Subject: Robot hand for college benches

Hello,

We equip robotics labs at technical colleges. We need a tendon-driven robot hand on an upright forearm and a pedestal, to show students how a hand moves. It should be a left hand of adult size with 22 joints: three that bend and one that spreads in each finger, four in the thumb and two in the wrist. Each finger must curl and spread by itself. We expect to sell about 20 a year, at a middling price.

Size: at most 225 mm from the wrist's lower axis to the longest fingertip, and 110 mm across the palm. The whole thing may be 650 mm tall with the fingers stretched, cover 180 x 250 mm of bench, and weigh 7 kg, as one person carries it.

It must hold a 0.5 kg bottle, 65 mm thick, at any bend of the wrist. A stretched finger must hold 5 N at its tip throughout a demonstration, and the thumb must pinch against the index finger. From upright, the wrist should bend 60 degrees forward and back, and tilt 40 toward the little finger and 10 toward the thumb. Each finger should spread 10 degrees either way. Standing free, the hand mustn't tip over when pushed with 5 N at fingertip height. For rougher lessons we bolt it down with M6 screws from below, on 100 x 100 mm.

Our benches supply 6 V at up to 30 A through an XT60 plug; please stay within 60 W in normal use. Control is by USB. The teacher, who stands behind it, needs a stop that cuts the motors but leaves the controller awake, and nothing may restart by itself. The rooms are dry and heated. Our technicians must be able to change a motor or a cord with hand tools.

We assemble in our own workshop, with machine tools and an electronics bench, and buy from local foundries, moulders, printing bureaus, sheet-metal firms and board makers.

Regards

# The design

**What the hand must hold up**

The bottle's middle lies 51 mm in front of the hand's mid-plane and 94 mm above the wrist's bend axis, so 107 mm from it. It asks 0.5 x 9.81 x 0.107 = 0.52 N m; the hand's own weight brings that to about 0.72 N m. A stretched finger with 5 N at its tip is the other hard case, followed by a push that tips the stand.

**Twelve motors for 22 joints**

1. *One motor curls a whole digit.* A motor for every bend would mean 15 for the digits, plus three for wrist and thumb opposition. In two columns at 55.3 mm a row, 18 servos stand 498 mm high, which leaves no height for the hand. So crossed cords link each digit's three bends. That leaves eight strong drives and four light ones for the spread.

2. *The strong servos stand in the forearm.* Eight 60 g servos in the hand, about 80 mm above the bend axis, would add 0.38 N m to the 0.72, and the drive gives 1.14. That would still hold the bottle, but 5 N at a fingertip would then ask 0.91 + 0.2 + 0.38 = 1.49. Instead they stand in two columns of four.

3. *The spread servos sit in the palm.* In the forearm they would send eight more cords through the wrist. Four 13 g micro servos fit inside the palm's bones. Each turns a 14-tooth acetal pinion against a sector of a 32-tooth wheel.

**Getting the pull past a moving wrist**

4. *Cords run in sheaths.* Bare cords would have to pass through both wrist axes, 22 mm apart, or each wrist movement would move the fingers. Sheaths with bows of slack avoid that, at the price of friction: I estimate that 65 to 85% of the pull arrives.

5. *Each strong drive has two cords on one spool.* A return spring would save a cord, but the finger would fight it, and there is no force to spare. The spools' radii are 4.5, 5.6, 7 and 11 mm. At stall the smallest pulls 2 N m / 4.5 mm = 444 N; the 0.9 mm polyethylene braid holds 1300 N.

6. *What each axis gives, lasting (a third of stall):*
   - Knuckle: 148 N x 0.75 x 7.2 mm = 0.80 N m. With the coupled joints, a force at the very tip acts on 83 + 1.2 x 45 + 20 = 157 mm, so 5 N needs 0.79.
   - Thumb base: 148 N x 0.65 x 7.2 mm = 0.69 N m, which is 3.8 N at the very tip.
   - Thumb opposition: 0.67 x 9/7 x 0.7 = 0.60 N m.
   - Wrist bend: 0.67 x 12/5.6 x 0.8 = 1.14 N m, against 0.72 with the bottle. A fingertip is 181 mm from this axis, so 5 N there asks 0.91, and the hand's own weight about 0.2 more when it is bent far over. The 7 mm spool of the thumb's opposition would give 0.91 in all, and hold only 3.9 N there. So this drive has a spool and bracket of its own.
   - Wrist tilt: 0.67 x 25/11 x 0.85 = 1.3 N m at the far end, where the cord that holds the hand up has its shortest lever. Bottle and hand ask about 0.7.
   - Spread: 0.06 x 32/14 x 0.9 = 0.12 N m, enough to move a finger of about 30 g.

**Joints 18 mm wide**

7. Each bending joint of a digit is a hub in a fork, on a hardened 3 mm pin. A stalled tendon brings 333 N to a knuckle. The PTFE-lined steel bushes, 3 x 4.5 x 3, bear 1260 N. At a knuckle, tendons run in one lane and coupling cords in the other, 4.4 mm either side of the middle. An M2 screw draws each coupling pair taut.

8. The thumb's opposition hinge lies 16 mm beside the thumb, so that the pad turns to face the fingers. The straight thumb leans 45 degrees back from that hinge, which makes room for the bottle.

**A palm that keeps its gears in mesh**

9. Each finger turns sideways in two 683 bearings, 26.5 mm apart between their middles. With 5 N at the tip, 97 mm above, each takes 5 x 97 / 26.5 = 18 N. Three plain 4.4 mm columns between front and rear bearings would give about 70 N/mm and sway 0.52 mm with two fingers loaded, against 0.25 mm of clearance at the gears' tips. So each column lies in a shear wall.

**A stand that stays up**

10. Without ballast, hand, forearm and pedestal weigh about 2.1 kg. They would need feet 138 mm from the middle to resist 5 N, and the bench space allows 90. A 20 mm steel floor adds 3.9 kg instead. Then 6.0 x 9.81 x 60.5 / 568 = 6.3 N tips it sideways.

**Power and stop**

11. All servos stalled draw 8 x 2.2 + 4 x 0.7 = 20.4 A, behind a 20 A fuse. The controller holds each at a third of stall, so about 41 W. The latching stop at the back opens a relay and a MOSFET in series. The logic is fed ahead of them and stays on, and the motors wait for a new start command.

12. Servo leads run down behind the racks into the pedestal. A spare loop there lets the floor be laid aside. The palm's servos plug into extension leads, which alone flex in the wrist.

**How the pieces are made**

- *36 shapes in laser-sintered PA12.* At 20 sets a year, moulds for so many shapes would never pay. Printing also gives the grooves, cord ways and undercuts in one piece. Seats for pins, bushes and bearings are printed with stock and reamed; blind ones end in a printed undercut.
- *Servo racks:* 3 mm aluminium 5052, laser-cut, bent and tapped. They bolt together through the printed spine.
- *Foot plate:* laser-cut aluminium. *Guide plate:* laser-cut acetal, on which the sheaths slide.
- *Wrist axles:* turned from aluminium 7075.
- *Spread pinions:* turned and hobbed from acetal, with a broached socket for the servo's spline.
- *Floor:* plasma-cut steel, tapped and zinc-plated. Its edge stays 1.2 mm clear of the shells' inner walls.
- *Tip pads:* laser-cut rubber.
- *Controller board:* four-layer FR4.
- *Bought:* servos, horns, bearings, bushes, pins, ceramic eyelets, cable adjusters, sheaths, braid, connectors, stop button.

**Order of assembly**

1. Bolt foot plate and racks to the spine, and the pedestal shells below.
2. Fit servos, horns, spools and brackets, then guide plate, wrist head and yoke.
3. Build the digits on the bench and draw their coupling cords taut. Screw the spread servos into the palm frame, join the digits to palm and carpal block, and hang the hand on its two bend axles.
4. With palm, wrist and forearm open, lay leads and sheaths, thread the tendons, splice their ends and tension them at the adjusters.
5. Close the palm. Fit rib and board to the floor, plug in the leads and close the pedestal from below.
6. Fit shrouds and covers last.

For service, a forearm cover comes off with two screws, the left one with a third. Four screws then release a spool's bracket and its servo, whose plug is reached by lowering the floor.

**Check against the brief**

- 22 joints, with each finger curling and spreading by itself: met.
- Wrist to fingertip: met, 204 mm. Palm: met, 96 mm over the rail's screw head.
- Height: met, 569 mm. Bench space: met, 146 x 217 mm over the stop button, without the supply's plug.
- Mass: 6.0 kg by estimate; to be weighed.
- Bottle: by calculation, the wrist's torque is enough at every bend. The grip itself is to be tested.
- 5 N at a stretched fingertip: not shown yet. With the hand upright, the finger holds 5.1 N and the wrist 6.3. With the wrist bent far over, the hand's own weight takes about 0.2 N m, which leaves the wrist 5.2 N for a downward pull; the finger's own weight takes about 0.01 N m at its knuckle, which leaves it 5.0. So thin a margin has to be tested for a whole demonstration, as it hangs on the sheaths' friction, on the hand's real weight and on the servos' heat. If the finger falls short, its spool must shrink to 4 mm, which takes 120 x 7.2/4 = 216 degrees; if the wrist does, it needs a stronger servo.
- Pinch: within the joints' ranges; to be tested.
- Wrist, from upright: tilt met, 45 and 15 degrees. The bend is drawn for 62 each way, but takes 124 x 12/5.6 = 266 of its servo's 270 degrees; that the servo really turns so far is to be checked. Below the 257 that 60 each way need, it must be another servo, as a larger spool would cost force.
- Spread: met, 15 degrees each way, if the neighbouring finger gives way.
- Standing free: met, 6.3 N. Bolting down: met, four M6 threads on 100 x 100.
- 6 V, XT60 and USB: met. 60 W: met at 41 W; a stall of everything would briefly take 122 W.
- Stop: met. Catching the bottle at a stop: missed, as told below. Hand-tool service: met, though a new tendon must be spliced, and a spread servo comes out only after its finger.
- Dry, heated rooms: met, with plastics, aluminium, and steel that is zinc-plated or stays dry.
- Price: not costed. Parts and work have to be priced at 20 a year, and the buyer asked what counts as middling.

Weak spots:
- The thumb holds less than a finger.
- Sideways, a fingertip holds only about 1.3 N for long, and at about 4 N the spread servo stalls. Whether the brief's 5 N counts sideways too has to be asked; if so, this drive needs about four times the torque.
- Past 30 degrees of tilt the controller shortens the backward bend, to 45 at full tilt, where the palm's heel would meet the shroud.
- A thumb curled past 95 degrees meets the forearm at the end of the forward bend; the controller must be made to prevent this.
- At a stall of opposition, the thumb's links reach an estimated 42 MPa of PA12's 48. That is too near for repeated stalls: the links must be thickened, or the controller proven to prevent such a stall, and the result tested.

There are no brakes, so a stop may drop the bottle. That I don't accept: a short strap from the palm must catch it, and the strap's anchorage and the jolt on the limp wrist have to be worked out.

The model that follows doesn't have the strap yet. It isn't released until it has.

design.py (build123d, millimetres) builds the pieces and their assembly, and ends with product, the parts list, where each made piece names the folder of its shop programs. Its other words: bodies: what moves as one, the first standing still; joins: how the copies of a body hold; joints: a tree, each at 0 in the pose drawn; couples: gears, screws, belts and cables; cables: drawn only; order: each copy with the way it comes from, and how far; show: about six seconds of the product at work; yearly: how many are made in a year; spec: the ratings, loads, sizes and flows of such a product; drives: what moves each axis; tools: tool points with their payload; tolerances: datums, sizes and fits that matter, by piece. Part 1 of 4:

FILE: design.py
"""Tendon-driven left hand on an upright forearm and a stepped pedestal: 22 axes, 12 servos."""
import math
from collections import defaultdict
from functools import cache

from build123d import *


SIDES = (-1, 1)

# Fits
GAP = 0.4  # between printed faces that move
OVERRUN = 1  # degrees from the end of a driven range to its stop
PLAY = 0.2  # between printed faces that sit together
TIGHT = 0.04  # finished seats of pins and bearings are this much under what is pressed into them; they are printed with stock, and reamed
RUN_OUT, AXLE_RUN_OUT = 0.5, 1.5  # a printed undercut at the foot of a blind seat: drill and reamer end in it, and leave the shoulder whole
LEAD_IN = 0.3
CLEAR = {2: 2.3, 2.2: 2.5, 2.9: 3.2, 3: 3.4, 4: 4.5, 5: 5.5}  # clearance holes
PILOT = {2: 1.6, 2.2: 1.8, 2.9: 2.3}  # for thread-forming screws
PILOT_DEPTH, M4_SINK_D = 8, 7.6
TAP_DRILL, TAP_RUN_OUT, SINK_D = {3: 2.5, 4: 3.3, 5: 4.2, 6: 5}, 2.5, 6.72  # drills for threads, and how far they go past a blind one; the countersink for M3
NUT_FLATS, NUT_H = 5.5, 2.4  # ISO 4032 M3
INSERT_HOLE = {3: (4, 7), 4: (5, 10), 5: (6, 10)}  # heat-set inserts: diameter, depth
PIN_D, KNURL_D, KNURL_L = 3, 3.05, 2.2  # hardened and ground pins, h8; the knurl is drawn as it sits, bitten into the nylon
FINGER_BEARING, WRIST_BEARING, SPOOL_BEARING = (3, 7, 3), (8, 16, 5), (6, 10, 3)  # 683 for the fingers' spread, 688, MR106: bore, outside, width
FINGER_BUSH, BUSH_PLAY = (3, 4.5, 3), 0.03  # PTFE-lined steel, in every joint that a cord pulls on: it bears 1260 N, and a stalled tendon pulls 333

# Cords
CORD_D = 0.9  # tendons and coupling cords: pre-stretched polyethylene braid, 1300 N
SHEATH_D, FERRULE_D = 2, 3.4  # close-wound steel with a PTFE liner, and the caps on its ends
WIRE_D, PALM_WIRE_D = 1.3, 1  # a servo's lead is three wires, laid together
LEAD_EXIT, LEAD_PITCH = 4, 2.8  # above a servo's floor, and side by side
SOCKET_D, SOCKET_DEPTH, EYE_D = 3.6, 5, 1.3  # seat of a sheath's cap, and hole for a bare cord, which runs straight through it
ANCHOR_L, ANCHOR_W, ANCHOR_RISE, KNOT_D = 3.6, 3, 1.4, 2.4  # a coupling cord passes through a lug in its groove, with a knot on either side
GROOVE_W, LIP = 1.4, 0.6  # a drum's groove, and its rim over the middle of the cord
KNOT_ON_DRIVEN, KNOT_ON_FIXED = 45, 135  # degrees from the fingertip's side toward the back: no cord unwinds as far
ADJUSTER_D, ADJUSTER_PILOT, ADJUSTER_L, ADJUSTER_HEAD, ADJUSTER_OUT = 4, 3.4, 12, 5, 3  # M4, drawn half way along its 6 of travel
TAKE_UP_L, TAKE_UP_WELL, TAKE_UP_OUT, TAKE_UP_X = 6, 4.4, 3.7, 0.3  # an M2 screw draws each pair of coupling cords taut: its well, and its axis beyond the drum's cord and lane
TAKE_UP_ANGLE, TAKE_UP_AT, TAKE_UP_FLOOR = 52, 7, 9  # it lies along the tangent at this angle; there its head, half way along its 3 of travel, and the well's floor
GUIDE_PIN = 8  # length of the polished pins that hold or turn a bare cord
ANCHOR_BOSS_R, ANCHOR_SLOT, ANCHOR_ROOM = 3.3, 2.4, 2.6  # each tendon ends in an eye of its own on such a pin: the two cheeks that bear it, and the width and radius of the room between them
ANCHOR_SPAN = 30  # degrees from that pin to where a tendon lies in its groove, at least
# A tendon drum's pin: its angle and radius, and along the axis from the groove the middle of its slot and its end
KNUCKLE_ANCHOR, THUMB_ANCHOR, OPPOSE_ANCHOR, BEND_ANCHOR = (40, 9.6, -2.4, 1.5), (0, 8.3, -2.4, 1.5), (-45, 8.3, 0, 4), (0, 12, -0.3, 3.2)

# Pedestal
FOOT_D, FOOT_H, FLOOR_T = 16, 3, 20
FLOOR_TOP = FOOT_H + FLOOR_T
BASE_HALF, BASE_BACK, BASE_CORNER, BASE_EDGE, BASE_WALL = 73, 48, 12, 4, 2.5
STEP_FRONT, STEP_TOP, BASE_FRONT, BASE_TOP = -140, 47, -80, 62
FLOOR_INSET = BASE_WALL + 1.2  # room for a plasma-cut edge
FLOOR_TAP, BENCH_HOLES = 12, [(x, y) for x in (-50, 50) for y in (-96, 4)]  # depth of its threads; M6 on 100 x 100 from below, to bolt it down for harder work
SPINE_HALF, RIB_PROUD, RIB_DEPTH = 5, 1.5, 8
SEAM_X = SPINE_HALF + 0.1  # where the left and right shells begin
BASE_SCREWS = [(x, y, top) for x in (13, 64) for y, top in ((-127, STEP_TOP), (-67, BASE_TOP))] + [(64, 35, BASE_TOP)]  # x, y, and the step that each stands in
BASE_SINK = 4  # of their heads
BASE_COLUMN_D, BASE_CAP_D, BASE_CAP_H, FOOT_BOSS_D, BASE_RIB_T, BASE_RIB_H = 8, 11, 8, 12, 2, 12  # inside the shells
RIB_SCREWS, RIB_LEG = (-131, -74, 39), 4  # y, and the legs' half length
FEET = [(s * 60.5, y) for s in SIDES for y in (-127.5, 35.5)]  # x, y: in the floor's corners
LEAD_WAY, LEAD_WAY_SIZE, WINDOW_R = (15, 22), (12, 18), 3  # from the forearm into the pedestal
LEAD_COLLAR = 1.2  # keeps the leads off the foot plate's edge
LEAD_LOOP_X, LEAD_LOOP_PITCH, LEAD_LOOP_Y = 54, 6.2, -112  # spare lead, so that the floor can be laid aside
STOP_AT, STOP_HOLE = (-47.5, 39), 16.2  # x, z on the back wall

# Controller board
BOARD_W, BOARD_D, BOARD_T, BOARD_Y, STANDOFF_H = 116, 100, 1.6, -5, 8
STANDOFF_STUD = 6
BOARD_Z = FLOOR_TOP + STANDOFF_H
BOARD_TOP = BOARD_Z + BOARD_T
BOARD_HOLE_D = 3.2
BOARD_NOTCH = (-36, 13)  # the back left corner is cut away from here, for the stop button
BOARD_HOLES = [(-54, -45), (54, -45), (-9, 45), (54, 45)]
HEADER_PITCH, HEADER_PINS, HEADER_POST, PLUG_GRIP = 7.4, 2.54, 0.64, 0.04
HEADERS = [(s * (9 + k * HEADER_PITCH), -44) for s in SIDES for k in range(6)[::s]]  # one for each servo
STOP_HEADER = (-42, -3)  # x, y
HEADER_W, HEADER_L, HEADER_BASE, HEADER_H, PLUG_H = 5.8, 7.6, 3.2, 11.7, 12.8  # Molex KK 254
INLET_X, INLET_W, INLET_H, INLET_L = 30, 15.5, 8.2, 18.2  # XT60PW
INLET_PINS, INLET_PIN_D = [(INLET_X + s * 3.6, BOARD_D / 2 - 16.35) for s in SIDES], 2.8
USB_X, USB_WINDOW, USB_Z = -22, (13, 10), BOARD_TOP + 6  # the controller's USB socket and its window

# Forearm
ARM_HALF, ARM_DEPTH, ARM_CORNER, ARM_WALL, ARM_TOP = 53, 38, 8, 2.4, 291
END_T = 3  # foot plate and guide plate
END_HALF, END_DEPTH, END_CORNER = ARM_HALF - ARM_WALL - 0.3, ARM_DEPTH - ARM_WALL - 0.3, ARM_CORNER - ARM_WALL
RACK_BOTTOM, RACK_TOP = BASE_TOP + END_T, ARM_TOP - END_T
FOOT_WINDOW = [size + 2 * (LEAD_COLLAR + GAP) for size in LEAD_WAY_SIZE] + [WINDOW_R + LEAD_COLLAR + GAP]
FOOT_SCREWS = [(x, y) for x in (-44, 44) for y in (-30, 30)]  # M5 on 88 x 60
SPINE_SCREWS = (-32, 12, 32)  # y
SPINE_DEPTH, SPINE_TOP, NECK_DEPTH, NECK_TOP_DEPTH = 40, 352, 26, 18
SPINE_WINDOWS, SPINE_WINDOW_Y = ((78, 136), (146, 206), (216, 280)), (-27, 16)
CLIP_HALF, CLIP_Z, CLIP_DEPTH = 10.5, (261, 275), 42  # the spine's head, over the covers' edges
LATCH_AT, LATCH_LUG = (-9, 282), 3.5  # the bright screw beside it, and half its lug
COVER_TONGUE = 1.3  # the covers' edges lie this deep in the spine
COVER_SCREWS, COVER_SCREW_Y = (128, 208), 15  # z, and y on the side walls
COVER_RIBS, COVER_RIB_X, COVER_RIB_H, COVER_RIB_T, COVER_BOSS_D = (100, 168, 236), 12, 2.5, 2, 9
COVER_VENTS, COVER_VENT_X, COVER_VENT = (83, 118, 218, 256), (17, 23, 29, 35, 41), (26, 3)  # z, x, and size of the slots in the back: air rises past the servos
GUIDE_SCREW_Y = 31  # guide plate to spine
RACK_T, RACK_R, RACK_Y, RACK_OUT = 3, 3, 4, 49.5
RACK_NOTCH = (5, 2.5)  # a servo's lead passes the rack here, between the screws
RACK_INNER_END, RACK_OUTER_END = 32, 21  # y of the flanges' edges
RACK_BOLTS, RACK_BOLT_Y = (80, 141, 211, 272), 27  # through the right rack and the spine, into the left rack
SPINE_HOLE_D, NECK_WINDOW = 4, (-18, -5, 294, 305, 4)  # for M3; y and z of the way for a sheath
COLUMN_X, ROWS = 28, [93.5 + 55.3 * k for k in range(4)]  # middles of the servo cases
LANE_OFFSET, LANE_Y, LANE_START = (21.4, 19.1, 16.8), (-3, -8, -13), 45  # where the lower rows' sheaths rise, beside their column
WAVES = {"thumb base": (-7, -29, -2, -29), "index knuckle": (-12, -29), "wrist bend": (-12, -29), "middle knuckle": (-13, -2), "little knuckle": (-13, -2)}  # y of the slack that the wrist takes up
THUMB_BOWS = ((-9, -16, -37), (-40, -23, -56))  # from the tilt axis: more slack for the thumb's two sheaths, whose way grows by 55 as the wrist bends back
SHROUD_ROWS = ((ARM_TOP, 50.5, 35.5, 8), (312, 51, 31, 10), (357, 55.5, 22.5, 14))  # z, half width, half depth, corner
SHROUD_WALL, SHROUD_BOSS_D = 2.4, 7
SHROUD_FRONT = ((0, 328), (41, 322, 5), (54, 359))  # the crown stands on the back wall: the front is cut down for the thumb's fork and its sheaths, which swing through here as the wrist bends
CROWN = ((0, 339), (13, 339), (15, 354), (34.5, 354), (35.5, 345), (37.5, 349), (41, 349), (42, 341), (47.5, 341), (49, 345), (60, 345))  # x, z of the shroud's upper edge
SHROUD_WINDOWS = ((27.5, 344.5, 10, 6), (30.3, 334, 8, 6), (44.5, 334, 6.5, 7), (44.8, 324, 4, 6))  # x, z, width, height
SHROUD_PEGS, SHROUD_PEG = ((24, -30), (43.5, 14)), (3, 2.5)  # x, y, and their size: they stand in the guide plate
SHROUD_SCREW, SHROUD_LUG, SHROUD_ACCESS = (21, 306), 4, 6.5  # y, z on the spine's neck; the lug under it, and the way to it through the side wall
GUIDE_HOLES = [(s * x, y) for s in SIDES for x, y in SHROUD_PEGS] + [(0, s * GUIDE_SCREW_Y) for s in SIDES]
GUIDE_SLOT, GUIDE_LANES = (2 * (SPINE_HALF + PLAY), 2 * (NECK_DEPTH + PLAY)), (10, 45.6)
GUIDE_WINDOWS = {"sheaths": ([(s * x, -12) for s in SIDES for x in (14.5, 41)], 12, 26), "the palm's leads": ([(s * LEAD_WAY[0], 13) for s in SIDES], 9, 10)}

# Spool and its bracket, above the servo's ears
HORN_D, HORN_HUB_D, HORN_Z, HORN_T = 20, 9, 14.2, 2.5  # disc horn on the 25-tooth spline
SPOOLS = {"Spool": 4.5, "Wrist spool": 5.6, "Medium spool": 7, "Large spool": 11}  # radius to the middle of the cord: a joint's range takes most of its servo's 270 degrees
SPOOL_RIM, SPOOL_DRUM, SPOOL_TOP = 11.6, (20.5, 26.5), 29.2  # the two cords wind from the flanges toward the drum's middle, one on as the other comes off
DEAD_TURNS, SPOOL_EXITS = 2, (23.2, 23.8)  # these stay on the drum, and leave a knot a quarter of the pull; heights at which the cords run off, half way through their travel
SPOOL_Z = HORN_Z + HORN_T
JOURNAL_D, JOURNAL_SHOULDER, SPOOL_SKIRT, SPOOL_BORE = 5.98, 7.2, 1.5, 3.2  # the journal runs in an MR106
HORN_SCREW_R = 8  # two screws stand up from the horn, and drive the spool
POCKET_R, POCKET_D, POCKET_FLOOR = (5.2, 8.6), 3, 1.2  # each cord has its own eye, and a pocket for its knot, in the flange beside it: least and greatest radius, and the floor's thickness
BRIDGE_Z, BRIDGE_T, BRIDGE_HALF, BRIDGE_LEG = 30.5, 2, 8, 5.4
BRIDGE_DECK, BRIDGE_CORNER = 2.5, 1.5  # thicker from the bearing to the adjusters
SOCKET_X, SOCKET_HALF, SOCKET_LOW, SOCKET_WEB = (-14, -23), 15, 19.4, 5  # the block that carries the adjusters, and the web between their heads
ADJUSTER_AIM = (-30, 11)  # x, y of their heads; from there each points along its spool's tangent

# Wrist; heights count from the tilt axis
WRIST_Z, LEAN, BEND_Z = 365, -3.5, 22
TILT_RANGE, BEND_RANGE = (-15, 45), (-62, 62)  # past 30 of tilt the controller shortens the backward bend, to 45 at full tilt: the heel would meet the shroud's crown
HEAD_R, HEAD_IN, HEAD_OUT, HEAD_SEAT, HEAD_SINK = 10, 6.2, 10.5, -20, 4.6  # the fork on the spine
SADDLE_LOW, SADDLE_BOLT_Z, ARM_Z, ARM_T, ARM_GUSSET = -59, -54.5, (-50, -40), 7, 8  # the head's cheeks on the spine, and its arms
TONGUE_R, TONGUE_HALF = 10.5, 5.7  # the yoke's hub in that fork
ARCH_HALF, ARCH_FOOT, ARCH_END, ARCH_TOP, ARCH_SPAN, ARCH_RISE = 35.5, 3.5, 17.5, 26, 21, 13  # the yoke, from the front
BARREL_R, LEG_HALF, BOSS_R, BOSS_X = 15, 10, 7, (9.5, 15.3, 23)  # the yoke, about the bend axis: a boss's inner end, root and outer end
YOKE_WINDOW, YOKE_WINDOW_HALF = ((11, 2), (21, 2), (15.3, 14), (15.3, 20), (3.2, 20), (3.2, 17)), 8  # sheaths and leads pass here
TILT_TOOTH, TILT_STOP_R = 15, 12.6  # half angle of a tooth under the arch, and radius of the shoulders on the head's cheeks that it meets
TILT_CORD_X, TILT_PIN_Z, TILT_LEVER = 33, 1.6, 30  # the pins that the cords' eyes swing on, and their mean lever over the range
TILT_EAR_R, TILT_EAR_SLOT = 3.3, 2.4
TILT_EYE_X, EYELET = 30.5, (1.5, 4, 3, 6, 1)  # the cords leave the head through ceramic eyelets: bore, shank and flange, each with its length
LUG_X, LUG_NECK, LUG_NECK_X = (23.4, 32.5), 8, 29  # the carpal block's two bearing lugs
BEND_R, BEND_LANE, BEND_SKIRT = 12, 30.8, (27, 33.5)  # the drum on the right lug; x and z from which the skirt is cut back for its cords
LUG_SHOULDER = 1.5  # the bearings go in from outside, and stop on it
AXLE_D, AXLE_COLLAR, AXLE_X = 7.99, 10.4, (14.5, 35.3)  # in 688 bearings; each axle is drawn onto the floor of its seat
SHIM = {-1: 0.3, 1: 0}  # under the left axle's collar: shims chosen at fitting take up the scatter between yoke and lugs
AXLE_WEB = 1.5  # between that floor and the nut
TILT_AXLE_HEAD, TILT_AXLE_L, TILT_AXLE_BORE, TILT_AXLE_TAP = (13, 1.5), 20.8, 4.2, 9

# Palm
SKIRT_Z, SKIRT_Y, CARPAL_FLOOR, CARPAL_TOP, CARPAL_LIP = 28.5, 15, 40, 59, 70
CARPAL_FRONT, CARPAL_LEFT, CARPAL_RIGHT, CARPAL_WALL = -19, -36, 23, 2.4
CARPAL_TUNNEL = (-17, 17, -10, 10, 4)  # for the sheaths and leads
PALM_FRONT, PALM_SKIN, PALM_BACK, COVER_T = -17, 1.5, 17.8, 2.2
KEEL_HALF, KEEL_BACK, KEEL_TOP = 1.6, -12.3, 109  # the black rib between the halves of the palm
BONES = ((-36, 104, -10), (-12.3, 106, 0), (12.3, 106, 0), (36, 104, 10))  # spread axis x, z, and the bone's slant
BONE_HALF, BONE_SIDE, BONE_Z, BONE_HEAD = 8, -6, (-45, -9), -4.5  # each bone's head runs on up into its knuckle plate
LEAD_SLOT = 5.6  # a servo's lead leaves its bone through this
BAR_TOP, BAR_BACK = 72, -9.5  # joins the bones' lower ends
PLATE_FRONT, PLATE_LOW, PLATE_END = -18, 96, 45.2  # the two knuckle plates
COLUMNS, COLUMN_D, COLUMN_SINK = ((-24.2, 102.5), (0, 103.5), (24.2, 102.5)), 4.4, 1.8  # their ends are keyed in the knuckle bridge
WALL_BACK = PALM_BACK - COLUMN_SINK - PLAY
# Each column lies in a shear wall: its thickness, and its outline in y and z. The outer ones pass over the spread gears, the middle one between them
OUTER_WALL = 3.2, ((-9, 97), (-6, 95), (7, 95), (11.4, 98.6), (WALL_BACK, 98.6), (WALL_BACK, 106), (7, 107.5), (-9, 107.5))
MIDDLE_WALL = 2.8, ((KEEL_BACK + PLAY, 60), (2, 60), (WALL_BACK, 69), (WALL_BACK, 107), (7, KEEL_TOP), (KEEL_BACK + PLAY, KEEL_TOP))
COVER_POST, COVER_POST_Y = (0, 72), 9  # x, z and foot of a post on the middle wall: screwed to it and to the carpal block, the cover ties the palm's back
TABS, TAB_Y = ((-27, 53), (18.5, 53)), (-9.5, -6.5)  # x, z, where the frame is screwed to the carpal block
TAB_HALF, BACK_POST_HALF, BAR_HALF, SEAT_BOSS_D = 3.6, 2.8, 35, 10
CARPAL_SCREWS = ((-15.5, 62), (1.5, 64))  # x, z of the two bright screws in the front
BRIDGE_LOW = 96  # the back is in two: a bridge that carries the spread bearings, and below it a cover
COVER_EAR_W, COVER_EAR_ROOT = 11, (88, 91)  # two ears on the cover lap the bridge under its outer screws, and keep it from rocking: their width, and the z of their ramps
COMB_X, COMB_PITCH, COMB_Y, COMB_Z = -17.7, 9, 12, 48  # pockets for the connectors of the palm's servos
JACK, JACK_PLUG, JACK_PINS = (6.2, 4, 7), (4.4, 3, 4, 2), 1.25  # Molex PicoBlade: the socket; the plug, and how far it stands out
BACK_SCREWS, COVER_TOP = ((-29, 45), (18, 44.5)), 122
VENT = ((19.5, 71, 1), (22, 71, 1), (25.5, 87, 2), (19.5, 87, 2))  # air for the servos
HEEL_ROWS = ((36, 36.5, -18.4, 17.4), (44, 40.5, -20, 20), (54, 43, -20, 20), (66.6, 43.5, -20, 20))  # z, side, front, back
HEEL_SCREWS, HEEL_SCREW_Z, HEEL_SEAT = (-9.5, 9.5), 40, 36
RAIL_OUT, RAIL_Z, RAIL_FLANGE_Z, RAIL_FRONT, RAIL_ARM = 48, 67, 76, -19.8, 12.2  # guards the little finger's side
RAIL_SCREWS, RAIL_KNOB, RAIL_LUG = ((-14.3, 101), (16, 121)), 50, 9.5  # y, z

# Finger spread
SPREAD = 15  # degrees each way, if the neighbour gives way: the controller keeps the fingers apart
MODULE, PINION_TEETH, WHEEL_TEETH, SECTOR_TEETH, SHIFT, BACKLASH = 1, 14, 32, 5, 0.3, 0.3
CENTRES = MODULE * (PINION_TEETH + WHEEL_TEETH) / 2
MICRO_Y, GEAR_Y = 0.7, (11.9, 15.5)  # the servo's ears, and the gears' faces
MOUNT_HALF, MOUNT_LOW, MOUNT_CHEEK, KNUCKLE_Z = 7, -6.5, 6, 14
MICRO_END_GAP = 0.5  # at each end of its pocket: pushed to the far end, a servo drops in with its lead laid to one side
MOUNT_RING_SEAT = 0.35
FRONT_SEAT, BACK_SEAT, SPREAD_PIN = -7.5, 16, 30  # y of the two bearings, and the length of the pin that their seats shut in

# Fingers: x across, z toward the tip, the palm's side at -y
FINGER_HALF, FORK_HALF, HUB_OUT, HUB_IN, LANE = 9, 6.3, 5.9, 2.5, 4.4
BASE_L, MIDDLE_L, TIP_L = 38, 25, 20
BIG_R, SMALL_R, END_R = 7.2, 6, 5  # drums, to the middle of the cord: the knuckle's turn goes to the middle joint by 7.2 : 6, and on to the end joint by 5 : 6
BIG_RIM, SMALL_RIM = BIG_R + LIP, SMALL_R + LIP
TENDON_SEAT, TENDON_SLANT = 10.5, 16.4  # a sheath ends this far below its drum's axis, and points along the drum's tangent
KNUCKLE_HORN, THUMB_HORN = (10.5, 9.1), (12, 12)  # horns on a fork, on which the link stops when it is bent back: how far along the link, and how far back
RING_SEAT_D = 4.3  # shuts in a bearing's inner ring
THRUST_D, THRUST_H = 6.5, 0.25  # a land on each eye of a fork, which guides the hub and shuts in its bush
BASE_POSTS, MIDDLE_POSTS, POST_D = ((0, 12.5), (0, 28.5)), ((-3.3, 11.8), (3.3, 11.8)), 4.4  # y, z; the side plates are screwed to them
PLATE_SINK, PLATE_SINK_D = 1.5, 4.2
POST_COLLAR, POST_FIT, POST_SLOT = 1, 0.1, 0.6  # each post's end is keyed in a collar on the plate, as thick as it is deep: one is round, and the other a slot that points at it
BASE_PLATE = ((3.8, 6), (5.2, 14), (5, 27), (3.2, 32.5))  # half height, z
MIDDLE_PLATE = ((3, 6), (6.4, 11), (6.4, 14), (3.1, 19.5))
BASE_WEB = ((-4.5, 5), (-6, 14), (-6, 26), (-3, 30.8), (5, 30.8), (6, 5))  # y, z
GRIP_Z, GRIP_Y = (14, 26), (-6, -4.4)  # the base link's gripping face
TIP_FACE, NOSE_R, PAD_W, PAD_FLAT, PAD_T, PAD_SINK = -5, 5.2, 14, 6, 1.5, 0.7  # the pad runs up the tip's face and round its nose
KNUCKLE_RANGE = (-20, 100)  # of the joint; in an empty fist the tips reach the palm at 80 to 85
FINGERS = {"index": (-13.5, 18), "middle": (-2.5, 11), "ring": (-2.5, 24), "little": (5.5, 27)}

# Thumb
THUMB_X, THUMB_Y, THUMB_Z, THUMB_LEAN = -38.5, -31, 50.5, -14.5
THUMB_OPEN, THUMB_RANGE, THUMB_CURL = 45, (-20, 120), 24  # straight, the thumb leans this far back from its hinge, so that a bottle fits the opposed hand; its base joint's range and pose count from there
OPPOSE_OFFSET, OPPOSE_R, OPPOSE_GROOVE, OPPOSE_RANGE = 16, 9, 11, (-5, 160)  # the hinge lies beside the thumb and leans with it, so that the pad turns to face the fingers'; wide open, the thumb meets the palm's side at -1
EARS, EAR_R, EAR_NECK, SWIVEL_R, OPPOSE_PIN = ((-15.4, -11), (15.4, 19.8)), 5.4, 4.5, 6, 35  # along the hinge, from the thumb's own pin
SWIVEL_Z = EARS[0][1] + GAP, EARS[1][0] - GAP
OPPOSE_SEAT_X, OPPOSE_SEAT_Y, OPPOSE_TURN_X = (13, 26), (OPPOSE_R, 4.6), 15.5  # from the hinge: the block where the sheaths end, their seats, and the pin that turns the outer cord
OPPOSE_DRUM_T, OPPOSE_PAD, OPPOSE_PORT = 4.4, 2, (9, 49)  # the drum's thickness; the wall is thicker under hinge and block; x, z where the sheaths leave the palm
THUMB_BASE_L, THUMB_MIDDLE_L, THUMB_TIP_L, THUMB_TIP_HALF = 35, 48, 23, 10
THUMB_CRANK = -2 * LANE  # the base link steps outward by two lanes
THUMB_BAR, THUMB_POST_Z = 5, 11
THUMB_CROTCH, THUMB_RIDGE = 17, (9, 2.5)  # z where the base link forks; y and lower end of the ridge on the back of its neck
THUMB_CHEEK, THUMB_ROOF = ((6.3, 4.5), (6.3, 9.2)), ((1.5, 12), (-THUMB_BAR, 15.7))  # y, z: the back of its tendon pin's outer cheek, and the roof over their slot, which slopes to pass the carpal block
THUMB_WEB, THUMB_RIB = (6, 17), 1  # the middle link's neck: half its depth, and its height; half the top of the rib on its post, between the coupling cords
THUMB_PLATE = ((3.8, 6), (5, 13), (5, 34), (3.2, 42.5))  # half height, z
GUARD_ROWS = ((-13, 12.5, 3), (-2, 15, 6.5), (13, 17, 7), (34, 14, 4.5))  # z, how far out, half height
GUARD_SEAT, GUARD_PEG_Z, GUARD_PEG_D = 17, 28, 3

# Standard servo, 2 N m, 270 degrees
SERVO_CL = 40.4  # case length
SERVO_W = 20  # case width
SERVO_EARS = 54.5  # length over the ears
SERVO_ET = 2.5  # ear thickness
SERVO_HX = 49.5  # pitch of the ear holes along the case
SERVO_HY = 10  # pitch of the ear holes across the case
SERVO_HOLE = 4.4  # ear hole
SERVO_UP = 10  # case top above the ears' underside
SERVO_DOWN = 26.7  # case bottom below the ears' underside
SERVO_AX = 10.1  # output's axis from the nearer end of the case
SERVO_BOSS = 13  # collar round the output, diameter
SERVO_BH = 1.6  # collar's height
SERVO_GEAR = 10  # second round cover beside the collar, diameter
SERVO_SPLINE = 5.9  # output spline's outer diameter
SERVO_TEETH = 25  # spline teeth
SERVO_SH = 3.8  # spline's height above the collar
SERVO_SCREW = 3  # horn screw's thread

# Micro servo, 13 g
MICRO_CL = 22.8  # case length
MICRO_W = 12.2  # case width
MICRO_EARS = 32.3  # length over the ears
MICRO_ET = 2.5  # ear thickness
MICRO_HX = 27.8  # pitch of the ear holes along the case
MICRO_HY = 0  # one hole an ear
MICRO_HOLE = 2  # ear hole
MICRO_UP = 6.8  # case top above the ears' underside
MICRO_DOWN = 15.9  # case bottom below the ears' underside
MICRO_AX = 6.1  # output's axis from the nearer end of the case
MICRO_BOSS = 11.6  # collar round the output, diameter
MICRO_BH = 4  # collar's height
MICRO_GEAR = 5.6  # second round cover beside the collar, diameter
MICRO_SPLINE = 4.8  # output spline's outer diameter
MICRO_TEETH = 21  # spline teeth
MICRO_SH = 3  # spline's height above the collar
MICRO_SCREW = 2  # horn screw's thread

# Emergency stop button, 16 mm
STOP_D, STOP_COLLAR, STOP_COLLAR_H, STOP_HEAD, STOP_HEAD_H, STOP_RISE = 16, 20, 5, 30, 14, 27
STOP_TRAVEL, STOP_THREAD, STOP_NUT_H, STOP_DEEP, STOP_BLOCK, STOP_TAB = 4, 9.5, 4, 28, (17.4, 17.8), (2.8, 0.5, 6)

CUT, KEEP = Mode.SUBTRACT, Mode.INTERSECT
STANDING = (Align.CENTER, Align.CENTER, Align.MIN)
X, Y, Z = Vector(1, 0, 0), Vector(0, 1, 0), Vector(0, 0, 1)
THUMB_ON_SWIVEL = Pos(-OPPOSE_OFFSET, 0, 0)
SWIVEL_ON_HAND = Pos(THUMB_X, THUMB_Y, THUMB_Z) * Rot(0, THUMB_LEAN, 0) * Pos(OPPOSE_OFFSET, 0, 0)
HUB_DRUM, BEND_DRUM = (Plane(at, x_dir=Y, z_dir=X).location for at in ((LANE, 0, 0), (BEND_LANE, 0, BEND_Z)))  # the tendons' grooves
OPPOSE_DRUM = Pos(0, 0, OPPOSE_GROOVE)
SERVO_MID, MICRO_MID = SERVO_AX - SERVO_CL / 2, MICRO_AX - MICRO_CL / 2
RACK_WINDOW = SERVO_W + 0.5, SERVO_CL + 0.5
SERVO_HOLES = [(SERVO_MID + a * SERVO_HX / 2, b * SERVO_HY / 2) for a in SIDES for b in SIDES]
MICRO_HOLES = [MICRO_MID + a * MICRO_HX / 2 for a in SIDES]
SPLINE_TOP, MICRO_SPLINE_TOP = SERVO_UP + SERVO_BH + SERVO_SH, MICRO_UP + MICRO_BH + MICRO_SH
BONE_PLACES = [Pos(x, 0, z) * Rot(0, slant, 0) for x, z, slant in BONES]


# ---------------------------------------------------------------- features that many pieces share

def sin(degrees):
    return math.sin(math.radians(degrees))


def cos(degrees):
    return math.cos(math.radians(degrees))


def ray(r, degrees):
    """A point at this angle from the upright."""
    return r * sin(degrees), r * cos(degrees)


def outline(plane, corners):
    """A sketch through corners (u, v), or (u, v, radius) where they are rounded."""
    turn = sum(a[0] * b[1] - a[1] * b[0] for a, b in zip(corners, [*corners[1:], corners[0]]))
    with BuildSketch(plane) as sketch:
        Polygon(*[c[:2] for c in corners][::1 if turn > 0 else -1], align=None)
        for u, v, radius in (c for c in corners if len(c) == 3):
            fillet(sketch.vertices().sort_by_distance((u, v, 0))[0], radius)
    return sketch.sketch


def side_view(corners, x0, x1, mode=Mode.ADD):
    """An outline in y and z, extruded from x0 to x1."""
    extrude(outline(Plane.YZ.offset(x0), corners), x1 - x0, dir=X, mode=mode)


def front_view(corners, y0, y1, mode=Mode.ADD):
    """An outline in x and z, extruded from y0 to y1."""
    extrude(outline(Plane.XZ.offset(-y0), corners), y1 - y0, dir=Y, mode=mode)


def top_view(corners, z0, z1, mode=Mode.ADD):
    """An outline in x and y, extruded from z0 to z1."""
    extrude(outline(Plane.XY.offset(z0), corners), z1 - z0, dir=Z, mode=mode)


def rounded(u0, u1, v0, v1, radius):
    return [(u0, v0, radius), (u1, v0, radius), (u1, v1, radius), (u0, v1, radius)]


def both_sides(half):
    return [*half, *[(-u, *rest) for u, *rest in reversed(half)]]


def block(x0, x1, y0, y1, z0, z1, mode=Mode.ADD):
    with Locations(((x0 + x1) / 2, (y0 + y1) / 2, (z0 + z1) / 2)):
        Box(abs(x1 - x0), abs(y1 - y0), abs(z1 - z0), mode=mode)


def boss(d, at, way, length, mode=Mode.ADD):
    with Locations(Plane(at, z_dir=way)):
        Cylinder(d / 2, length, align=STANDING, mode=mode)


def bore(d, at, way, depth):
    boss(d, at, way, depth, CUT)


def seat(d, at, way, depth):
    """A bore with a lead-in at its mouth."""
    bore(d, at, way, depth)
    with Locations(Plane(at, z_dir=way)):
        Cone(d / 2 + LEAD_IN, d / 2, LEAD_IN, align=STANDING, mode=CUT)


def insert_hole(thread, at, way):
    d, depth = INSERT_HOLE[thread]
    seat(d, at, way, depth)


def bearing_seat(size, at, way, relief):
    """A reamed seat for a bush or a ball bearing, with a shoulder that touches the outer ring only."""
    seat(size[1] - TIGHT, at, way, size[2])
    bore(size[1] + PLAY, Vector(at) + way * size[2], -way, RUN_OUT)
    bore(max(size[1] - 1.6, size[0] + 2 * LEAD_IN), at, way, size[2] + relief)


def nut_pocket(plane, depth):
    """Keeps an M3 nut from turning."""
    with BuildSketch(plane) as hexagon:
        RegularPolygon((NUT_FLATS + GAP) / 2, 6, major_radius=False)
    extrude(hexagon.sketch, depth, mode=CUT)


def groove(plane, r, knot=None):
    """A cord's groove round a drum; coupling cords are knotted at a lug in it."""
    with BuildSketch(plane) as ring:
        Circle(r + LIP + 0.2)
        Circle(r - CORD_D / 2, mode=CUT)
    extrude(ring.sketch, GROOVE_W / 2, both=True, mode=CUT)
    if knot is not None:
        with Locations(plane.location * Rot(0, 0, -knot) * Pos(0, r, 0)):
            Box(ANCHOR_L, 2 * ANCHOR_RISE, ANCHOR_W)
            Cylinder(EYE_D / 2, ANCHOR_L, rotation=(0, 90, 0), mode=CUT)
            with Locations(*[(s * (ANCHOR_L + KNOT_D) / 2, 0, 0) for s in SIDES]):
                Cylinder(KNOT_D / 2, KNOT_D, rotation=(0, 90, 0), mode=CUT)


def anchor_line(r, anchor, side):
    """A tendon's last stretch, in its drum's plane: the middle of the pin, the point where it leaves the groove on this side, and that point's angle."""
    angle, reach, *_ = anchor
    leaves = angle + side * max(ANCHOR_SPAN, math.degrees(math.acos(min(r / reach, 1))))
    return Vector(*ray(reach, angle)), Vector(*ray(r, leaves)), leaves


def tendon_groove(plane, r, anchor, start):
    """The groove of two tendons, and the slotted boss for their pin; from each side a way leads out of the groove into the slot."""
    angle, reach, slot, end = anchor
    groove(plane, r)
    turned, half = Plane(plane.location * Rot(0, 0, -angle)), ANCHOR_BOSS_R
    with BuildSketch(turned.offset(start)) as cheeks:
        Polygon((-half, r - half), (half, r - half), (half, reach), (-half, reach), align=None)
        with Locations((0, reach)):
            Circle(half)
    extrude(cheeks.sketch, end - start)
    room = rounded(-1.5 * half, 1.5 * half, reach - ANCHOR_ROOM, reach + half + PLAY, half / 2)
    extrude(outline(turned.offset(slot), room), ANCHOR_SLOT / 2, both=True, mode=CUT)
    for s in SIDES:
        pin, leaves, _ = anchor_line(r, anchor, s)
        along, length = (leaves - pin).normalized(), (leaves - pin).length
        out = Z.cross(along) * s
        way = Plane(plane.location * Plane(pin - out * CORD_D / 2, x_dir=along, z_dir=out).location)
        extrude(outline(way, [(u, -s * (middle + t * width / 2)) for u, middle, width, t in
                              ((0, slot, ANCHOR_SLOT, -1), (length, 0, GROOVE_W, -1), (length, 0, GROOVE_W, 1), (0, slot, ANCHOR_SLOT, 1))]), half + CORD_D, mode=CUT)
    seat(PIN_D - TIGHT, turned.from_local_coords((0, reach, end)), -turned.z_dir, end - start)


def spline_outline(d, count):
    """The socket for a servo's splined output: a rib stands between each two of its teeth."""
    rib, rise = 0.5 * d / count, 0.04 * d
    corners = ((d / 2, -rib), (d / 2 - rise, -rib), (d / 2 - rise, rib), (d / 2, rib))
    return [[round(u * cos(a) - v * sin(a), 3), round(u * sin(a) + v * cos(a), 3)] for a in (360 * k / count for k in range(count)) for u, v in corners]


def spline_socket(plane, d, count, depth):
    extrude(outline(plane, [tuple(corner) for corner in spline_outline(d, count)]), depth, mode=CUT)


def hub(x0, x1, r, lane, anchor=None):
    """A link's hub at the origin: a drum for tendons or coupling cords, with a bush in each end."""
    boss(2 * (r + LIP), (x0, 0, 0), X, x1 - x0)
    if anchor:
        tendon_groove(Plane.YZ.offset(lane), r, anchor, x0 - lane)
    else:
        groove(Plane.YZ.offset(lane), r, KNOT_ON_DRIVEN)
    bearing_seat(FINGER_BUSH, (x0, 0, 0), X, x1 - x0)
    bearing_seat(FINGER_BUSH, (x1, 0, 0), -X, 0)


def cheek(side, z, rim, drum=None, x=0, knot=KNOT_ON_FIXED):
    """One eye of a fork, with the pin's hole; a drum on its inner face anchors the next link's coupling cords."""
    inner = HUB_IN + GAP if drum else FORK_HALF
    boss(2 * rim, (x + side * FORK_HALF, 0, z), X * side, FINGER_HALF - FORK_HALF)
    if drum:
        boss(2 * (drum + LIP), (x + side * inner, 0, z), X * side, FORK_HALF - inner)
        groove(Plane((x + side * LANE, 0, z), x_dir=Y, z_dir=X), drum, knot)
    boss(THRUST_D, (x + side * inner, 0, z), X * -side, THRUST_H)
    seat(PIN_D - TIGHT, (x + side * FINGER_HALF, 0, z), X * -side, FINGER_HALF - inner + THRUST_H)


def stop_horn(side, z, size, edge, end):
    """A horn on a fork's eye. The link's back edge, through these two points (y, z) of its own, lands on it just past the end of its range."""
    (reach, back), ((y0, z0), (y1, z1)), turn = size, edge, OVERRUN - end
    face = [(y0 + (y1 - y0) * (v - z0) / (z1 - z0), v) for v in (BIG_R - 2, reach)]
    face = [(u * cos(turn) + v * sin(turn), z + v * cos(turn) - u * sin(turn)) for u, v in face]
    side_view([*face, (back, face[1][1] - 1), (back, z + 1, 3), (BIG_R - 2, z - BIG_R + 2)], *sorted((side * FORK_HALF, side * FINGER_HALF)))


def tendon_line(side, z=0):
    """Where a tendon's sheath is seated below the drum at this height, and the way that its cord runs from there."""
    y = (BIG_R - TENDON_SEAT * sin(TENDON_SLANT)) / cos(TENDON_SLANT)
    return Vector(LANE, side * y, z - TENDON_SEAT), Vector(0, side * sin(TENDON_SLANT), cos(TENDON_SLANT))


def tendon_sockets(z=0):
    for s in SIDES:
        floor, up = tendon_line(s, z)
        seat(SOCKET_D, floor - up * SOCKET_DEPTH, up, SOCKET_DEPTH)
        bore(SOCKET_D + 2 * LEAD_IN, floor - up * SOCKET_DEPTH, -up, 1.5)
        bore(EYE_D, floor, up, SOCKET_DEPTH - 1)


def take_up_line(side, z, r, fixed):
    """The take-up screw of the drum in this lane: the underside of its head, the way that it is driven, and the way from the drum to it."""
    along = -1 if fixed else 1
    way, out = Vector(0, -cos(TAKE_UP_ANGLE), along * sin(TAKE_UP_ANGLE)), Vector(0, sin(TAKE_UP_ANGLE), along * cos(TAKE_UP_ANGLE))
    return Vector(side * (LANE + TAKE_UP_X), 0, z) + out * (r + TAKE_UP_OUT) + way * TAKE_UP_AT, way, out


def take_up(*drum):
    """One of two coupling cords runs on through its lug, and ends in an eye under the head of a screw: driven in, this draws both taut."""
    head, way, out = take_up_line(*drum)
    floor = head + way * (TAKE_UP_FLOOR - TAKE_UP_AT)
    bore(TAKE_UP_WELL, floor, -way, 2 * TAKE_UP_FLOOR)
    seat(PILOT[2], floor, way, TAKE_UP_L)
    with Locations(Plane(floor - out * TAKE_UP_OUT / 2 - X * drum[0] * TAKE_UP_X, x_dir=X, z_dir=-way)):
        Box(GROOVE_W, TAKE_UP_OUT, TAKE_UP_FLOOR - ANCHOR_L, align=STANDING, mode=CUT)


def teeth(plane, count, shift, middles):
    """Involute teeth on their root circle, at these angles."""
    pitch = MODULE * count / 2
    base, root, tip = pitch * cos(20), pitch + MODULE * (shift - 1.25), pitch + MODULE * (shift + 1)
    involute = lambda r: math.degrees(math.sqrt((r / base) ** 2 - 1) - math.acos(base / r))
    thickness = MODULE * (math.pi / 2 + 2 * shift * math.tan(math.radians(20))) - BACKLASH / 2
    half = lambda r: math.degrees(thickness / 2 / pitch) + involute(pitch) - involute(max(r, base))
    flank = [(r * cos(half(r)), r * sin(half(r))) for r in (base, (base + tip) / 2, tip)]
    foot = ((root - 0.3) * cos(half(base)), (root - 0.3) * sin(half(base)))
    with BuildSketch() as tooth:
        with BuildLine():
            for s in SIDES:
                Line((foot[0], s * foot[1]), (flank[0][0], s * flank[0][1]))
                ThreePointArc(*[(u, s * v) for u, v in flank])
            for u, v in (foot, flank[-1]):
                Line((u, -v), (u, v))
        make_face()
    with BuildSketch(plane) as wheel:
        for angle in middles:
            add(tooth.sketch, rotation=angle)
        Circle(root)
    return wheel.sketch


def mirrored(piece):
    with BuildPart() as left:
        add(piece)
        mirror(about=Plane.YZ, mode=Mode.REPLACE)
    return left.part


# ---------------------------------------------------------------- pedestal

def stepped_body(inset):
    with BuildPart() as body:
        for front, top in ((STEP_FRONT, STEP_TOP), (BASE_FRONT, BASE_TOP)):
            with BuildPart():
                top_view(rounded(inset - BASE_HALF, BASE_HALF - inset, front + inset, BASE_BACK - inset, BASE_CORNER - inset), FOOT_H, top - inset)
                fillet(edges().group_by(Axis.Z)[-1], BASE_EDGE - inset)
    return body.part


@cache
def pedestal_shell():
    """The right half, before the openings in its back wall."""
    outside, inside = stepped_body(0), stepped_body(BASE_WALL)
    with BuildPart() as shell:
        add(outside)
        add(inside, mode=CUT)
        split(bisect_by=Plane.YZ.offset(SEAM_X))
        for x, y, top in BASE_SCREWS:
            boss(BASE_COLUMN_D, (x, y, FLOOR_TOP), Z, top - FLOOR_TOP - 1)
            boss(BASE_CAP_D, (x, y, top - 1), -Z, BASE_CAP_H - 1)
            if x > BASE_HALF / 2:
                block(x, BASE_HALF - 1, y - BASE_RIB_T / 2, y + BASE_RIB_T / 2, FLOOR_TOP, top - BASE_EDGE)
            bore(CLEAR[4], (x, y, top), -Z, top)
            bore(M4_SINK_D, (x, y, top), -Z, BASE_SINK)
        for x, y in FOOT_SCREWS[2:]:
            boss(FOOT_BOSS_D, (x, y, BASE_TOP), -Z, INSERT_HOLE[5][1])
            insert_hole(5, (x, y, BASE_TOP), -Z)
        block(SEAM_X, BASE_HALF - 1, -BASE_RIB_T / 2, BASE_RIB_T / 2, BASE_TOP - BASE_RIB_H, BASE_TOP - BASE_WALL)  # rib under the forearm
        for grow, low, mode in ((LEAD_COLLAR, BASE_TOP, Mode.ADD), (0, BASE_TOP - BASE_WALL, CUT)):
            with BuildSketch(Plane.XY.offset(low)):
                with Locations(LEAD_WAY):
                    RectangleRounded(*[size + 2 * grow for size in LEAD_WAY_SIZE], WINDOW_R + grow)
            extrude(amount=RACK_BOTTOM - PLAY - low, mode=mode)
    return shell.part


def back_window(x, z, w, h):
    front_view(rounded(x - w / 2, x + w / 2, z - h / 2, z + h / 2, 1.5), BASE_BACK - BASE_WALL, BASE_BACK, CUT)


def make_pedestal_shell_right():
    half = pedestal_shell()
    with BuildPart() as shell:
        add(half)
        back_window(INLET_X, BOARD_TOP + INLET_H / 2, INLET_W + 2, INLET_H + 2)
    return shell.part


def make_pedestal_shell_left():
    half = mirrored(pedestal_shell())
    with BuildPart() as shell:
        add(half)
        bore(STOP_HOLE, (STOP_AT[0], BASE_BACK, STOP_AT[1]), -Y, BASE_WALL)
        back_window(USB_X, USB_Z, *USB_WINDOW)
    return shell.part


def make_pedestal_rib():
    front, step, back = STEP_FRONT - RIB_PROUD, BASE_FRONT - RIB_PROUD, BASE_BACK + RIB_PROUD
    low, high, edge = STEP_TOP + RIB_PROUD, BASE_TOP + RIB_PROUD, BASE_EDGE + RIB_PROUD
    with BuildPart() as rib:
        side_view([(front, FOOT_H), (front, low, edge), (step, low), (step, high, edge), (back, high, edge), (back, FOOT_H)], -SPINE_HALF, SPINE_HALF)
        block(-SPINE_HALF, SPINE_HALF, -SPINE_DEPTH - PLAY, SPINE_DEPTH + PLAY, BASE_TOP, high, CUT)  # the forearm's place
        block(-SPINE_HALF, SPINE_HALF, STEP_FRONT + BASE_WALL, BASE_BACK - BASE_WALL, FOOT_H, FLOOR_TOP, CUT)  # the floor's place
        legs = ((RIB_SCREWS[0] + RIB_LEG, RIB_SCREWS[1] - RIB_LEG, low), (RIB_SCREWS[1] + RIB_LEG, BASE_BACK - BASE_WALL, BASE_TOP))
        for y0, y1, top in legs:
            side_view([(y0, FOOT_H), (y0, top - RIB_DEPTH, 5), (y1, top - RIB_DEPTH, 5), (y1, FOOT_H)], -SPINE_HALF, SPINE_HALF, CUT)
        block(-SPINE_HALF, SPINE_HALF, RIB_SCREWS[2] - RIB_LEG, BASE_BACK, FLOOR_TOP, BOARD_Z - 0.5)  # toe under the board
        for y in RIB_SCREWS:
            insert_hole(3, (0, y, FLOOR_TOP), Z)
    return rib.part


def floor_threads():
    """The floor's blind threads: size, depth, mouth and way."""
    return ([(4, FLOOR_TAP, (s * x, y, FLOOR_T), -Z) for s in SIDES for x, y, _ in BASE_SCREWS] + [(6, FLOOR_TAP, (x, y, 0), Z) for x, y in BENCH_HOLES]
            + [(3, STANDOFF_STUD + 2, (x, y + BOARD_Y, FLOOR_T), -Z) for x, y in BOARD_HOLES])


def make_floor_plate():
    inset = FLOOR_INSET
    with BuildPart() as floor:
        top_view(rounded(inset - BASE_HALF, BASE_HALF - inset, STEP_FRONT + inset, BASE_BACK - inset, BASE_CORNER - inset), 0, FLOOR_T)
        for size, depth, mouth, way in floor_threads():
            bore(size, mouth, way, depth)
            bore(TAP_DRILL[size], mouth, way, depth + TAP_RUN_OUT)
        with Locations(*[Plane((0, y, 0), z_dir=-Z) for y in RIB_SCREWS]):
            CounterSinkHole(CLEAR[3] / 2, SINK_D / 2, counter_sink_angle=90)
    return floor.part


BOARD_OUTLINE = [(-BOARD_W / 2, -BOARD_D / 2), (BOARD_W / 2, -BOARD_D / 2), (BOARD_W / 2, BOARD_D / 2), (BOARD_NOTCH[0], BOARD_D / 2), BOARD_NOTCH, (-BOARD_W / 2, BOARD_NOTCH[1])]


def make_controller_board():
    with BuildPart() as board:
        top_view(BOARD_OUTLINE, 0, BOARD_T)
        for x, y in BOARD_HOLES:
            bore(BOARD_HOLE_D, (x, y, 0), Z, BOARD_T)
        for x, y in INLET_PINS:
            bore(INLET_PIN_D, (x, y, 0), Z, BOARD_T)
    return board.part


# ---------------------------------------------------------------- forearm

def make_foot_plate():
    with BuildPart() as plate:
        with BuildSketch():
            RectangleRounded(2 * END_HALF, 2 * END_DEPTH, END_CORNER)
            with Locations(*FOOT_SCREWS):
                Circle(CLEAR[5] / 2, mode=CUT)
            with Locations(*[(s * LEAD_WAY[0], LEAD_WAY[1]) for s in SIDES]):
                RectangleRounded(*FOOT_WINDOW, mode=CUT)
        extrude(amount=END_T)
        with Locations(*[Plane((0, y, 0), z_dir=-Z) for y in SPINE_SCREWS]):
            CounterSinkHole(CLEAR[3] / 2, SINK_D / 2, counter_sink_angle=90)
    return plate.part


def make_guide_plate():
    with BuildPart() as plate:
        with BuildSketch():
            RectangleRounded(2 * END_HALF, 2 * END_DEPTH, END_CORNER)
            Rectangle(*GUIDE_SLOT, mode=CUT)
            for centres, w, h in GUIDE_WINDOWS.values():
                with Locations(*centres):
                    RectangleRounded(w, h, WINDOW_R, mode=CUT)
            with Locations(*GUIDE_HOLES):
                Circle(CLEAR[3] / 2, mode=CUT)
        extrude(amount=END_T)
    return plate.part

def make_spine():
    inside, notch = END_DEPTH + PLAY, HEAD_OUT + PLAY
    head_seat = WRIST_Z + HEAD_SEAT
    half = [(inside, RACK_BOTTOM), (inside, BASE_TOP), (SPINE_DEPTH, BASE_TOP), (SPINE_DEPTH, CLIP_Z[1]), (ARM_DEPTH - 0.5, ARM_TOP), (inside, ARM_TOP),
            (inside, RACK_TOP), (NECK_DEPTH, RACK_TOP), (NECK_DEPTH, SHROUD_ROWS[1][0]), (NECK_TOP_DEPTH, SPINE_TOP, 3), (notch, SPINE_TOP), (notch, head_seat)]
    with BuildPart() as spine:
        side_view(both_sides(half), -SPINE_HALF, SPINE_HALF)
        for z0, z1 in SPINE_WINDOWS:
            side_view(rounded(*SPINE_WINDOW_Y, z0, z1, 8), -SPINE_HALF, SPINE_HALF, CUT)
        front_view(rounded(-CLIP_HALF, CLIP_HALF, *CLIP_Z, 3), -CLIP_DEPTH, -ARM_DEPTH - PLAY)
        for s in SIDES:
            for t in SIDES:  # grooves for the covers' edges
                block(s * (SPINE_HALF - COVER_TONGUE - PLAY), s * SPINE_HALF, t * (ARM_DEPTH - ARM_WALL - PLAY), t * (ARM_DEPTH + PLAY), RACK_BOTTOM, CLIP_Z[1], CUT)
            bore(PILOT[2.9], (0, s * GUIDE_SCREW_Y, RACK_TOP), -Z, PILOT_DEPTH)
        block(LATCH_AT[0] - LATCH_LUG, -SPINE_HALF, ARM_WALL - ARM_DEPTH, PILOT_DEPTH + ARM_WALL - ARM_DEPTH, LATCH_AT[1] - LATCH_LUG, LATCH_AT[1] + LATCH_LUG)
        bore(PILOT[2.9], (LATCH_AT[0], ARM_WALL - ARM_DEPTH, LATCH_AT[1]), Y, PILOT_DEPTH)
        for z in RACK_BOLTS:
            bore(SPINE_HOLE_D, (-SPINE_HALF, RACK_BOLT_Y, z), X, 2 * SPINE_HALF)
        bore(SPINE_HOLE_D, (-SPINE_HALF, 0, WRIST_Z + SADDLE_BOLT_Z), X, 2 * SPINE_HALF)
        side_view(rounded(*NECK_WINDOW), -SPINE_HALF, SPINE_HALF, CUT)
        for y in SPINE_SCREWS:
            insert_hole(3, (0, y, RACK_BOTTOM), Z)
        for s in SIDES:
            insert_hole(3, (s * SPINE_HALF, *SHROUD_SCREW), X * -s)
        insert_hole(4, (0, 0, head_seat), -Z)
    return spine.part


def servo_rack(bolt_hole):
    x0, x1, t, r = SPINE_HALF, RACK_OUT, RACK_T, RACK_R
    section = [(x0, RACK_INNER_END), (x0, RACK_Y, r + t), (x1, RACK_Y, r + t), (x1, RACK_OUTER_END), (x1 - t, RACK_OUTER_END),
               (x1 - t, RACK_Y + t, r), (x0 + t, RACK_Y + t, r), (x0 + t, RACK_INNER_END)]
    with BuildPart() as rack:
        top_view(section, RACK_BOTTOM, RACK_TOP)
        with BuildSketch(Plane.XZ.offset(-RACK_Y)):
            with Locations(*[(COLUMN_X, z) for z in ROWS]):
                Rectangle(*RACK_WINDOW)
                with GridLocations(SERVO_HY, SERVO_HX, 2, 2):
                    Circle(1.5)  # M3
                with Locations((0, -RACK_WINDOW[1] / 2)):
                    Rectangle(RACK_NOTCH[0], 2 * RACK_NOTCH[1])
        extrude(amount=-t, mode=CUT)
        for z in RACK_BOLTS:
            bore(bolt_hole, (x0, RACK_BOLT_Y, z), X, t)
        for z in COVER_SCREWS:
            bore(3, (x1, COVER_SCREW_Y, z), -X, t)  # M3
    return rack.part


def make_servo_rack_right():
    return servo_rack(CLEAR[3])


def make_servo_rack_left():
    return mirrored(servo_rack(3))  # tapped M3


@cache
def make_forearm_cover_right():
    x, y, r, wall = ARM_HALF, ARM_DEPTH, ARM_CORNER, ARM_WALL
    low, edge = BASE_TOP + PLAY, SPINE_HALF - COVER_TONGUE
    with BuildPart() as cover:
        top_view([(edge, -y), (x, -y, r), (x, y, r), (edge, y), (edge, y - wall), (x - wall, y - wall, r - wall), (x - wall, wall - y, r - wall), (edge, wall - y)], low, ARM_TOP)
        for z0, z1 in ((low, RACK_BOTTOM + PLAY), (CLIP_Z[1] - PLAY, ARM_TOP)):  # the tongues end short
            block(edge, SEAM_X, -y, y, z0, z1, CUT)
        for z in COVER_RIBS:
            for s in SIDES:
                block(COVER_RIB_X, x - r, s * (y - wall), s * (y - wall - COVER_RIB_H), z - COVER_RIB_T / 2, z + COVER_RIB_T / 2)
        with BuildSketch(Plane.XZ.offset(-y)):
            with Locations(*[(u, z) for u in COVER_VENT_X for z in COVER_VENTS]):
                SlotOverall(*COVER_VENT, rotation=90)
        extrude(amount=wall, mode=CUT)
        for z in COVER_SCREWS:
            boss(COVER_BOSS_D, (RACK_OUT, COVER_SCREW_Y, z), X, x - RACK_OUT)
            bore(CLEAR[3], (RACK_OUT, COVER_SCREW_Y, z), X, x - RACK_OUT)
    return cover.part


def make_forearm_cover_left():
    half = mirrored(make_forearm_cover_right())
    with BuildPart() as cover:
        add(half)
        bore(CLEAR[2.9], (LATCH_AT[0], -ARM_DEPTH, LATCH_AT[1]), Y, ARM_WALL)
    return cover.part


@cache
def make_shroud_right():
    top = SHROUD_ROWS[-1][0] + 2
    with BuildPart() as shroud:
        for wall, mode in ((0, Mode.ADD), (SHROUD_WALL, CUT)):
            loft([outline(Plane.XY.offset(z), rounded(wall - x, x - wall, wall - y, y - wall, r - wall)) for z, x, y, r in SHROUD_ROWS], mode=mode)
        split(bisect_by=Plane.YZ.offset(SEAM_X + PLAY))
        front_view([*CROWN, (CROWN[-1][0], top), (0, top)], -ARM_DEPTH, ARM_DEPTH, CUT)
        front_view([*SHROUD_FRONT, (0, top)], -ARM_DEPTH, 0, CUT)
        for x, z, w, h in SHROUD_WINDOWS:
            front_view(rounded(x - w / 2, x + w / 2, z - h / 2, z + h / 2, 1.8), 0, ARM_DEPTH, CUT)
        for x, y in SHROUD_PEGS:
            boss(SHROUD_BOSS_D, (x, y, ARM_TOP), Z, PILOT_DEPTH)
            if x > COLUMN_X:  # tied to the side wall
                block(x, SHROUD_ROWS[0][1] - 1, y - 2, y + 2, ARM_TOP, ARM_TOP + PILOT_DEPTH)
            boss(SHROUD_PEG[0], (x, y, ARM_TOP), -Z, SHROUD_PEG[1])
            chamfer(shroud.edges(Select.LAST).group_by(Axis.Z)[0], 2 * LEAD_IN)
        y, z = SHROUD_SCREW
        side_view([(y - 4, z - 4, 2), (SHROUD_ROWS[1][2], z - 4), (SHROUD_ROWS[1][2] - 0.5, z + 4), (y - 4, z + 4, 2)], SPINE_HALF, SPINE_HALF + SHROUD_LUG)
        bore(CLEAR[3], (SPINE_HALF, y, z), X, SHROUD_LUG)
        bore(SHROUD_ACCESS, (ARM_HALF, y, z), -X, 3 * SHROUD_WALL)
    return shroud.part


def make_shroud_left():
    return mirrored(make_shroud_right())


def pocket(r, side):
    """Where a cord's knot lies in a spool's flange: side -1 is the flange on the horn."""
    return Vector(0, -side * min(max(r, POCKET_R[0]), POCKET_R[1]), SPOOL_DRUM[side > 0] + side * POCKET_FLOOR)


def make_spool(r):
    with BuildPart() as spool:
        boss(2 * SPOOL_RIM, (0, 0, SPOOL_Z - SPOOL_SKIRT), Z, SPOOL_TOP - SPOOL_Z + SPOOL_SKIRT)
        seat(HORN_D + PLAY, (0, 0, SPOOL_Z - SPOOL_SKIRT), Z, SPOOL_SKIRT)  # centres on the horn
        boss(JOURNAL_SHOULDER, (0, 0, SPOOL_TOP), Z, BRIDGE_Z - SPOOL_TOP)
        boss(JOURNAL_D, (0, 0, BRIDGE_Z), Z, SPOOL_BEARING[2])
        chamfer(spool.edges().group_by(Axis.Z)[-1], LEAD_IN)
        bore(SPOOL_BORE, (0, 0, SPOOL_Z), Z, BRIDGE_Z)
        with BuildSketch(Plane.XY.offset(SPOOL_DRUM[0])):
            Circle(SPOOL_RIM)
            Circle(r - CORD_D / 2, mode=CUT)
        extrude(amount=SPOOL_DRUM[1] - SPOOL_DRUM[0], mode=CUT)
        for s, z in zip(SIDES, SPOOL_DRUM):
            bore(CLEAR[2], (s * HORN_SCREW_R, 0, SPOOL_Z), Z, SPOOL_DRUM[0] - SPOOL_Z)
            way = Vector(0, -s * r, z - s * GROOVE_W / 2) - pocket(r, s)
            bore(POCKET_D, pocket(r, s), Z * s, SPOOL_DRUM[0] - POCKET_FLOOR - SPOOL_Z)
            bore(EYE_D, pocket(r, s) - way.normalized(), way, way.length + 1)
    return spool.part


def adjuster_line(r, side):
    """Where an adjuster enters its block, and the way that it points out of it."""
    x, y = ADJUSTER_AIM
    splay = math.atan2(y, -x) - math.asin(r / math.hypot(x, y))
    return Vector(SOCKET_X[1], side * (y - (SOCKET_X[1] - x) * math.tan(splay)), SPOOL_EXITS[side > 0]), Vector(-math.cos(splay), side * math.sin(splay), 0)
